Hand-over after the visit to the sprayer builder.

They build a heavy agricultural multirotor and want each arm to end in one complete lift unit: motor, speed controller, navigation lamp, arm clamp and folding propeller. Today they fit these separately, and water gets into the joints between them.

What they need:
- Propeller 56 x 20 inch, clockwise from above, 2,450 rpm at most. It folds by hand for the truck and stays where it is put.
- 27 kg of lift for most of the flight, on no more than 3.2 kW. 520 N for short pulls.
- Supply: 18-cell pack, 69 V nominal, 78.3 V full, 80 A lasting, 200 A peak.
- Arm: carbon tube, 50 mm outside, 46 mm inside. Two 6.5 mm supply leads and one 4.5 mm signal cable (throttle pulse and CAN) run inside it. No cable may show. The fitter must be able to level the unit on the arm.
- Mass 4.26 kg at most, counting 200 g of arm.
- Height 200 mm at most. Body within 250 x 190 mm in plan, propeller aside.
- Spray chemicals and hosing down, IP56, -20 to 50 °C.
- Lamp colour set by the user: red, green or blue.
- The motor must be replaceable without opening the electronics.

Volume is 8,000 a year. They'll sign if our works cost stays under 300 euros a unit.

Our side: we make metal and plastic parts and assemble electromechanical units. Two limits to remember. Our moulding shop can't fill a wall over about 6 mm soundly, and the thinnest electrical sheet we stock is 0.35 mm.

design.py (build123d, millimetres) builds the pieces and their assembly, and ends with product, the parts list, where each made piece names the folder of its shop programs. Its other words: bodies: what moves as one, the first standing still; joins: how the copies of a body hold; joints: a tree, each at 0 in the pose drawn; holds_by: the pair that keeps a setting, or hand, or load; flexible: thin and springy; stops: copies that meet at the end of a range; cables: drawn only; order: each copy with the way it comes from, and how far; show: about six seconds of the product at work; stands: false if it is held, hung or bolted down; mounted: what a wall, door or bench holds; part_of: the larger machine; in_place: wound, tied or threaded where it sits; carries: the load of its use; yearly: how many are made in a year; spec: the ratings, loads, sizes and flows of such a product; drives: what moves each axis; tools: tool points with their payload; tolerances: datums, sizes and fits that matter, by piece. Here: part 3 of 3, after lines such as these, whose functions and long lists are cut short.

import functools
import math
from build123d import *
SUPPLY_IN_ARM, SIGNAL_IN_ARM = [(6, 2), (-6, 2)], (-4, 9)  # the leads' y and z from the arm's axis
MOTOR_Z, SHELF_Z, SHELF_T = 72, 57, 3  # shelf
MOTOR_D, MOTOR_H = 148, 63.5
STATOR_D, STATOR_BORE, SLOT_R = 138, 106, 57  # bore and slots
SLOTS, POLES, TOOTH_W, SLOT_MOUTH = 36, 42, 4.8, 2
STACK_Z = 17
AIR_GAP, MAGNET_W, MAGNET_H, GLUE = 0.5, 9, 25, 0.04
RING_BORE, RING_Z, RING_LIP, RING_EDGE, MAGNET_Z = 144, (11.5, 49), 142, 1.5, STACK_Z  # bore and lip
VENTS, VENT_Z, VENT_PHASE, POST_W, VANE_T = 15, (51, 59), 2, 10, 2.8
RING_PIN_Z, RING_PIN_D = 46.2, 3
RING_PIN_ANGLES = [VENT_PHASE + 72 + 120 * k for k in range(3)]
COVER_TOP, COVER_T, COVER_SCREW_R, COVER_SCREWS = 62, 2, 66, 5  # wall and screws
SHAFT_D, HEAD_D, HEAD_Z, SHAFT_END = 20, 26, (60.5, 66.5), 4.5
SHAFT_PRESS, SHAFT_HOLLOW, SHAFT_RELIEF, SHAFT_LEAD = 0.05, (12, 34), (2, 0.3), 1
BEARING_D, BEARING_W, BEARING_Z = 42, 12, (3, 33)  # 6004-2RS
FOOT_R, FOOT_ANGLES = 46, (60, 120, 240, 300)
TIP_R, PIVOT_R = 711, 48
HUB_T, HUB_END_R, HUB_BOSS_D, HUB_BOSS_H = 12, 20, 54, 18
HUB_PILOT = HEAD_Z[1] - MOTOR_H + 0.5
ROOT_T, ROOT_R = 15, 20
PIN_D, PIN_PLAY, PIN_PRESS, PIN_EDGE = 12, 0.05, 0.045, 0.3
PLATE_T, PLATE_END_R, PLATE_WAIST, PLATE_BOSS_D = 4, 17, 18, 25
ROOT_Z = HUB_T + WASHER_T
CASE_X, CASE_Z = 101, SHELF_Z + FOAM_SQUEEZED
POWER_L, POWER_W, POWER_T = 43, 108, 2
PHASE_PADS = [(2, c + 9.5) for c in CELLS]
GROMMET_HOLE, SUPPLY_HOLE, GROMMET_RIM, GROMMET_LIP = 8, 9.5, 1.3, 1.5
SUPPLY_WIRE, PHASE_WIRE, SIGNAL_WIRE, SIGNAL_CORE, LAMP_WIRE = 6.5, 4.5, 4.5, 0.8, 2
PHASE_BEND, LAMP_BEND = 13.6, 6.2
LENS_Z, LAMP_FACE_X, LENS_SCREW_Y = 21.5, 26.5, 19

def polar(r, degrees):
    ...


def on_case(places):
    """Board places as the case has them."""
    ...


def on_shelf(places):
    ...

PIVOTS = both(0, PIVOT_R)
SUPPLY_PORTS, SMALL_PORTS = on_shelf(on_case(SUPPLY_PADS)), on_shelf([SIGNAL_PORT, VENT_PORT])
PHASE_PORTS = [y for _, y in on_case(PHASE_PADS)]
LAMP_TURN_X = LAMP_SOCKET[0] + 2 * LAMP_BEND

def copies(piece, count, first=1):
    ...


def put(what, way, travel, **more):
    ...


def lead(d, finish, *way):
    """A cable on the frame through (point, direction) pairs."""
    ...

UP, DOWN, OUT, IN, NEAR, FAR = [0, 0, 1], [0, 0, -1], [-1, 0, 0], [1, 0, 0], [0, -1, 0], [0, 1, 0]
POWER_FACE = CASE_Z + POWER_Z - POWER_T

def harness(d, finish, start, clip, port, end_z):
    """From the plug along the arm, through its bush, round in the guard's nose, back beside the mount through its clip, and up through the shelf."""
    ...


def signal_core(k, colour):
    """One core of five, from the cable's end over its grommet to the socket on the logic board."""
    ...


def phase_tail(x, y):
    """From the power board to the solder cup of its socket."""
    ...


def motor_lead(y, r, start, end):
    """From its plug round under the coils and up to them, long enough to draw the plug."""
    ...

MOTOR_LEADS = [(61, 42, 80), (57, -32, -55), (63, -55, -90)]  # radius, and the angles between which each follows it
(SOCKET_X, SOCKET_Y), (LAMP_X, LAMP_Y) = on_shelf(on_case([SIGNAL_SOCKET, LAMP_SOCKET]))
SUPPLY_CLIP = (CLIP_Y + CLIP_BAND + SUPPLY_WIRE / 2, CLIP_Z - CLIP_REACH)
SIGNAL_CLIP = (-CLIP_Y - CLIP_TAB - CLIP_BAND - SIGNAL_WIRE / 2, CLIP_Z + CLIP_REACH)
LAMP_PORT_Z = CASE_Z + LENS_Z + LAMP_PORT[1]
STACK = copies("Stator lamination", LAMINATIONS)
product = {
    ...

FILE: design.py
    # Rail VBAT: 18-cell pack on the aircraft, 69 V (78.3 at most), 80 A lasting and 200 A peak; anti-spark plug, two 8 AWG silicone leads, power board.
    # The bridge brakes only while the bus is under 84 V, and else lets the propeller coast; its 54 V at top speed charge nothing.
    # Rail 12 V, 0.5 A: converter on the logic board, fed through a fuse, the fourth board link and a clamp; gate drivers and lamp.
    # Rail 3.3 V, 0.15 A: converter on the logic board; processor and CAN transceiver.
    # Rail 3.3 V, 10 mA: regulator on the power board; the three current amplifiers.
    # Motor: bridge on the power board, three sockets in the case's wall, three 10 AWG leads with bullet plugs; no encoder or brake, the angle comes from the three shunts.
    # Sensors: shunts and two thermistors on the power board reach the processor through the board links.
    # Throttle and CAN: five-core cable from the harness plug to the logic board; the bridge stops 0.25 s after they fail.
    # The throttle comes in through an optocoupler and CAN's ground through 100 ohm, so no motor current returns in this cable.
    # Lamp: switched by the logic board, two-core lead to the lamp board; there each colour is one string of three LEDs behind its own slide switch.
    "cables": [
        harness(SUPPLY_WIRE, "red rubber", SUPPLY_IN_ARM[0], SUPPLY_CLIP, SUPPLY_PORTS[0], POWER_FACE + POWER_T),
        harness(SUPPLY_WIRE, "black rubber", SUPPLY_IN_ARM[1], (-SUPPLY_CLIP[0], SUPPLY_CLIP[1]), SUPPLY_PORTS[1], POWER_FACE + POWER_T),
        harness(SIGNAL_WIRE, "black rubber", SIGNAL_IN_ARM, SIGNAL_CLIP, SMALL_PORTS[0], SHELF_Z + GROMMET_LIP),
        *[signal_core(k, f"{colour} plastic") for k, colour in enumerate(("yellow", "green", "grey", "black", "white"), -2)],
        *[phase_tail(x, y) for x, y in on_shelf(on_case(PHASE_PADS))],
        *[motor_lead(y, *way) for y, way in zip(PHASE_PORTS, MOTOR_LEADS)],
        lead(LAMP_WIRE, "black rubber", ((CASE_X + LAMP_FACE_X, 0, LAMP_PORT_Z), OUT), ((CASE_X + LAMP_TURN_X + LAMP_BEND, 0, LAMP_PORT_Z), OUT),
             ((CASE_X + LAMP_TURN_X, 0, LAMP_PORT_Z - LAMP_BEND), DOWN), ((LAMP_X + LAMP_BEND, 0, LAMP_PORT_Z - 2 * LAMP_BEND), OUT),
             ((LAMP_X, -LAMP_BEND, LAMP_PORT_Z - 2 * LAMP_BEND), NEAR), ((LAMP_X, LAMP_Y + 2.5, LAMP_PORT_Z - 2 * LAMP_BEND), NEAR)),
    ],
    "order": [
        put("Mount-1", UP, 10),
        put([*copies("Supply grommet", 2), "Signal grommet-1", "Breather vent-1"], UP, 20),
        {"group": "motor", "steps": [
            put("Stator carrier-1", UP, 10),
            *[put(sheet, UP, 40) for sheet in STACK],
            {"put": ["Stack coat-1"], "in_place": "poured"},  # the hot stack is dipped in the powder
            {"put": ["Stator winding-1"], "in_place": "wound"},
            put(["Bearing outer ring-2", "Bearing inner ring-2"], DOWN, 55),
            put(["Bearing spacer-1", "Outer spacer-1"], DOWN, 45),
            put("Wave spring-1", DOWN, 25),
            put(["Bearing outer ring-1", "Bearing inner ring-1"], DOWN, 25),
            put("Circlip-1", DOWN, 15),
            {"group": "bell", "steps": [
                put("Rotor ring-1", UP, 10),
                put("Magnet cage-1", UP, 40),
                *[put(magnet, UP, 35) for magnet in copies("Magnet", POLES)],
                put("Rotor cap-1", UP, 20),
                put("Shaft-1", UP, 70),
                *[put(pin, [*polar(1, a), 0], 12) for pin, a in zip(copies("Ring pin", 3), RING_PIN_ANGLES)],
                put("Fan cover-1", UP, 15),
                put(copies("Cover screw, thread lock", COVER_SCREWS), UP, 15),
                # The bell is spun on its shaft, and balanced in two planes to BELL_UNBALANCE
                {"put": ["Ring balancing putty-1", "Cap balancing putty-1"], "in_place": "poured"}]},
            put("@bell", UP, 60),
            put("Retainer-1", DOWN, 15),
            put("Retainer screw, thread lock-1", DOWN, 25)]},
        put("@motor", UP, 30),
        put(copies("Motor screw, thread lock", 4), DOWN, 50),
        {"group": "controller", "steps": [
            put("Controller case-1", UP, 10),
            {"put": ["Thermal pad-1"], "in_place": "poured"},
            # The board has its supply leads, still without their plug, and its three phase tails
            {"group": "bridge", "steps": [put("Power board-1", UP, 10), put(copies("Board link", 4), DOWN, 10)]},
            put("@bridge", DOWN, 35),
            put(copies("Board spacer, thread lock", 4), DOWN, 40),
            put(copies("Phase socket", 3), OUT, 18),  # the tails are soldered into them from the open side, before the logic board covers them
            {"group": "logic", "steps": [put("Logic board-1", UP, 10), put(copies("Link socket", 4), UP, 10)]},
            put("@logic", DOWN, 15),
            put(copies("Board screw, thread lock", 4), DOWN, 20),
            {"group": "lamp", "steps": [put("Lamp board-1", IN, 10), put([*copies("Lamp LED", 3), "Colour switch-1"], IN, 10)]},
            put("@lamp", IN, 10),
            put(copies("Lamp screw, thread lock", 2), IN, 12),
            put("Lens gasket-1", IN, 10),
            put("Lens-1", IN, 15),
            put(copies("Lens screw seal", 2), IN, 10),
            put(copies("Lens screw, nylon patch", 2), IN, 15),
            {"put": ["Potting-1"], "in_place": "poured"}]},
        put("Case gasket-1", UP, 40),
        put("@controller", UP, 80),  # its leads go down through the shelf's grommets
        put(copies("Case screw, thread lock", 4), DOWN, 30),
        put(copies("Phase plug", 3), OUT, 12),
        put("Supply clip-1", NEAR, 25),
        put("Signal clip-1", NEAR, 25),
        put("Clip screw, thread lock-1", NEAR, 25),
        put("Supply clip-2", FAR, 25),
        put("Clip screw, thread lock-2", FAR, 25),
        {"group": "boom", "steps": [put("Arm-1", UP, 10), put("Arm bush-1", OUT, 20)]},  # the leads are threaded through both
        put("@boom", DOWN, 40),
        put("Harness plug-1", IN, 40),  # crimped on last
        put("Clamp cap-1", DOWN, 35),
        put("Clamp strap-1", DOWN, 35),
        put(copies("Clamp screw, thread lock", 6), DOWN, 45),  # tightened crosswise to 2.5 N m
        put("Arm pin-1", DOWN, 12),
        put("Guard near half-1", NEAR, 90),
        put("Guard far half-1", FAR, 90),
        put("Flank screw, thread lock-1", NEAR, 35),
        put("Flank screw, thread lock-2", FAR, 35),
        put(copies("Foot screw, thread lock", 4), DOWN, 20),
        *[{"group": name, "steps": [put(f"Pivot sleeve-{k}", UP, 10), put(f"Blade core-{k}", UP, 20), put(f"Propeller blade-{k}", UP, 40)]}
          for k, name in enumerate(("first blade", "second blade"), 1)],
        {"group": "propeller", "steps": [
            put("Hub-1", UP, 10),
            put(copies("Pivot pin", 2), DOWN, 50),
            put(copies("Friction washer", 2), UP, 40),
            put("@first blade", UP, 60),  # a pair of one class of moment
            put("@second blade", UP, 60),
            put(copies("Friction washer", 2, 3), UP, 25),
            put("Hub plate-1", UP, 25),
            put(copies("Disc spring", 2), UP, 25),
            put(copies("Disc spring", 2, 3), UP, 25),
            put(copies("Pivot lock nut", 2), UP, 20)]},  # tightened until 4.5 N at the tip fold the blade
        # The open propeller is laid on a balancing mandrel, and the heavier blade is sanded under its tip to PROP_UNBALANCE
        put("@propeller", UP, 40),
        put(copies("Hub screw, thread lock", 4), UP, 50),
    ],
    "show": [
        {"move": {"near fold": 84, "far fold": -92}, "seconds": 1.2},
        {"move": {"near fold": 0, "far fold": 0}, "seconds": 1.2},
        {"light": True, "seconds": 0.4},
        {"move": {"rotor": 1440}, "seconds": 3.2, "steady": True},
    ],
    "tolerances": {
        "Stator carrier": {"general": "ISO 2768-mK", "datums": [[*polar(FOOT_R + 4, FOOT_ANGLES[0]), 0], [BEARING_D / 2, 0, BEARING_Z[1]]],
                           "features": [{"at": [BEARING_D / 2, 0, BEARING_Z[1]], "size": "H7", "ra": 0.8},
                                        {"at": [-(STATOR_BORE - GLUE) / 2, 0, STACK_Z + 10], "size": "h7", "position": 0.04}]},
        "Shaft": {"general": "ISO 2768-fH", "features": [{"at": [SHAFT_D / 2, 0, BEARING_Z[1]], "size": "js5", "ra": 0.4},
                                                         {"at": [(SHAFT_D + SHAFT_PRESS) / 2, 0, VENT_Z[0]], "size": "js5"}]},
        # Fit, run-out and the magnets' scatter take at most 0.2 of the air gap's 0.5
        "Rotor cap": {"general": "ISO 2768-mK", "datums": [[SHAFT_D / 2, 0, VENT_Z[0]], [RING_BORE / 2 + 1, 0, RING_Z[1]]],
                      "features": [{"at": [SHAFT_D / 2, 0, VENT_Z[0]], "size": "H6"},
                                   {"at": [(RING_BORE - GLUE) / 2, 0, RING_PIN_Z], "size": "h7", "position": 0.04}]},
        "Rotor ring": {"general": "ISO 2768-fH", "datums": [[RING_BORE / 2, 0, MAGNET_Z + MAGNET_H / 2], [RING_BORE / 2 + 1, 0, RING_Z[1]]],
                       "features": [{"at": [RING_BORE / 2, 0, MAGNET_Z + MAGNET_H / 2], "size": "H7"}, {"at": [MOTOR_D / 2, 0, MAGNET_Z + MAGNET_H / 2], "size": "h9", "position": 0.04}]},
        "Hub": {"general": "ISO 2768-mK", "datums": [[0, HEAD_D / 2 + 5, 0], [HEAD_D / 2, 0, HUB_PILOT / 2]],
                "features": [{"at": [HEAD_D / 2, 0, HUB_PILOT / 2], "size": "H7"}, *[{"at": [PIN_D / 2, y, HUB_T - 2], "size": "H7", "position": 0.04} for _, y in PIVOTS]]},
        "Hub plate": {"general": "ISO 2768-mK", "datums": [[0, 0, 0], [PIN_D / 2, -PIVOT_R, PLATE_T / 2]],
                      "features": [{"at": [PIN_D / 2, -PIVOT_R, PLATE_T / 2], "size": "H7"}, {"at": [PIN_D / 2, PIVOT_R, PLATE_T / 2], "size": "H7", "position": 0.04}]},
        "Pivot pin": {"general": "ISO 2768-mK", "features": [{"at": [(PIN_D + PIN_PRESS) / 2, 0, HUB_T - 2], "size": "js6"},
                                                             {"at": [(PIN_D - PIN_PLAY) / 2, 0, ROOT_Z + ROOT_T / 2], "size": "h6", "ra": 0.4}]},
        "Pivot sleeve": {"general": "ISO 2768-fH", "features": [{"at": [PIN_D / 2, 0, ROOT_T / 2], "size": "H7"}]},
    },
    "spec": {"grams": 4260, "volts": 69, "watts": 3200, "ip": 56, "use": "vehicle, outdoor, wet", "celsius": [-20, 50], "ambient": 50, "rpm": 2450,
             "size": [None, 2 * TIP_R, None], "loads": [{"joint": "rotor", "newton_metres": 31}]},
}
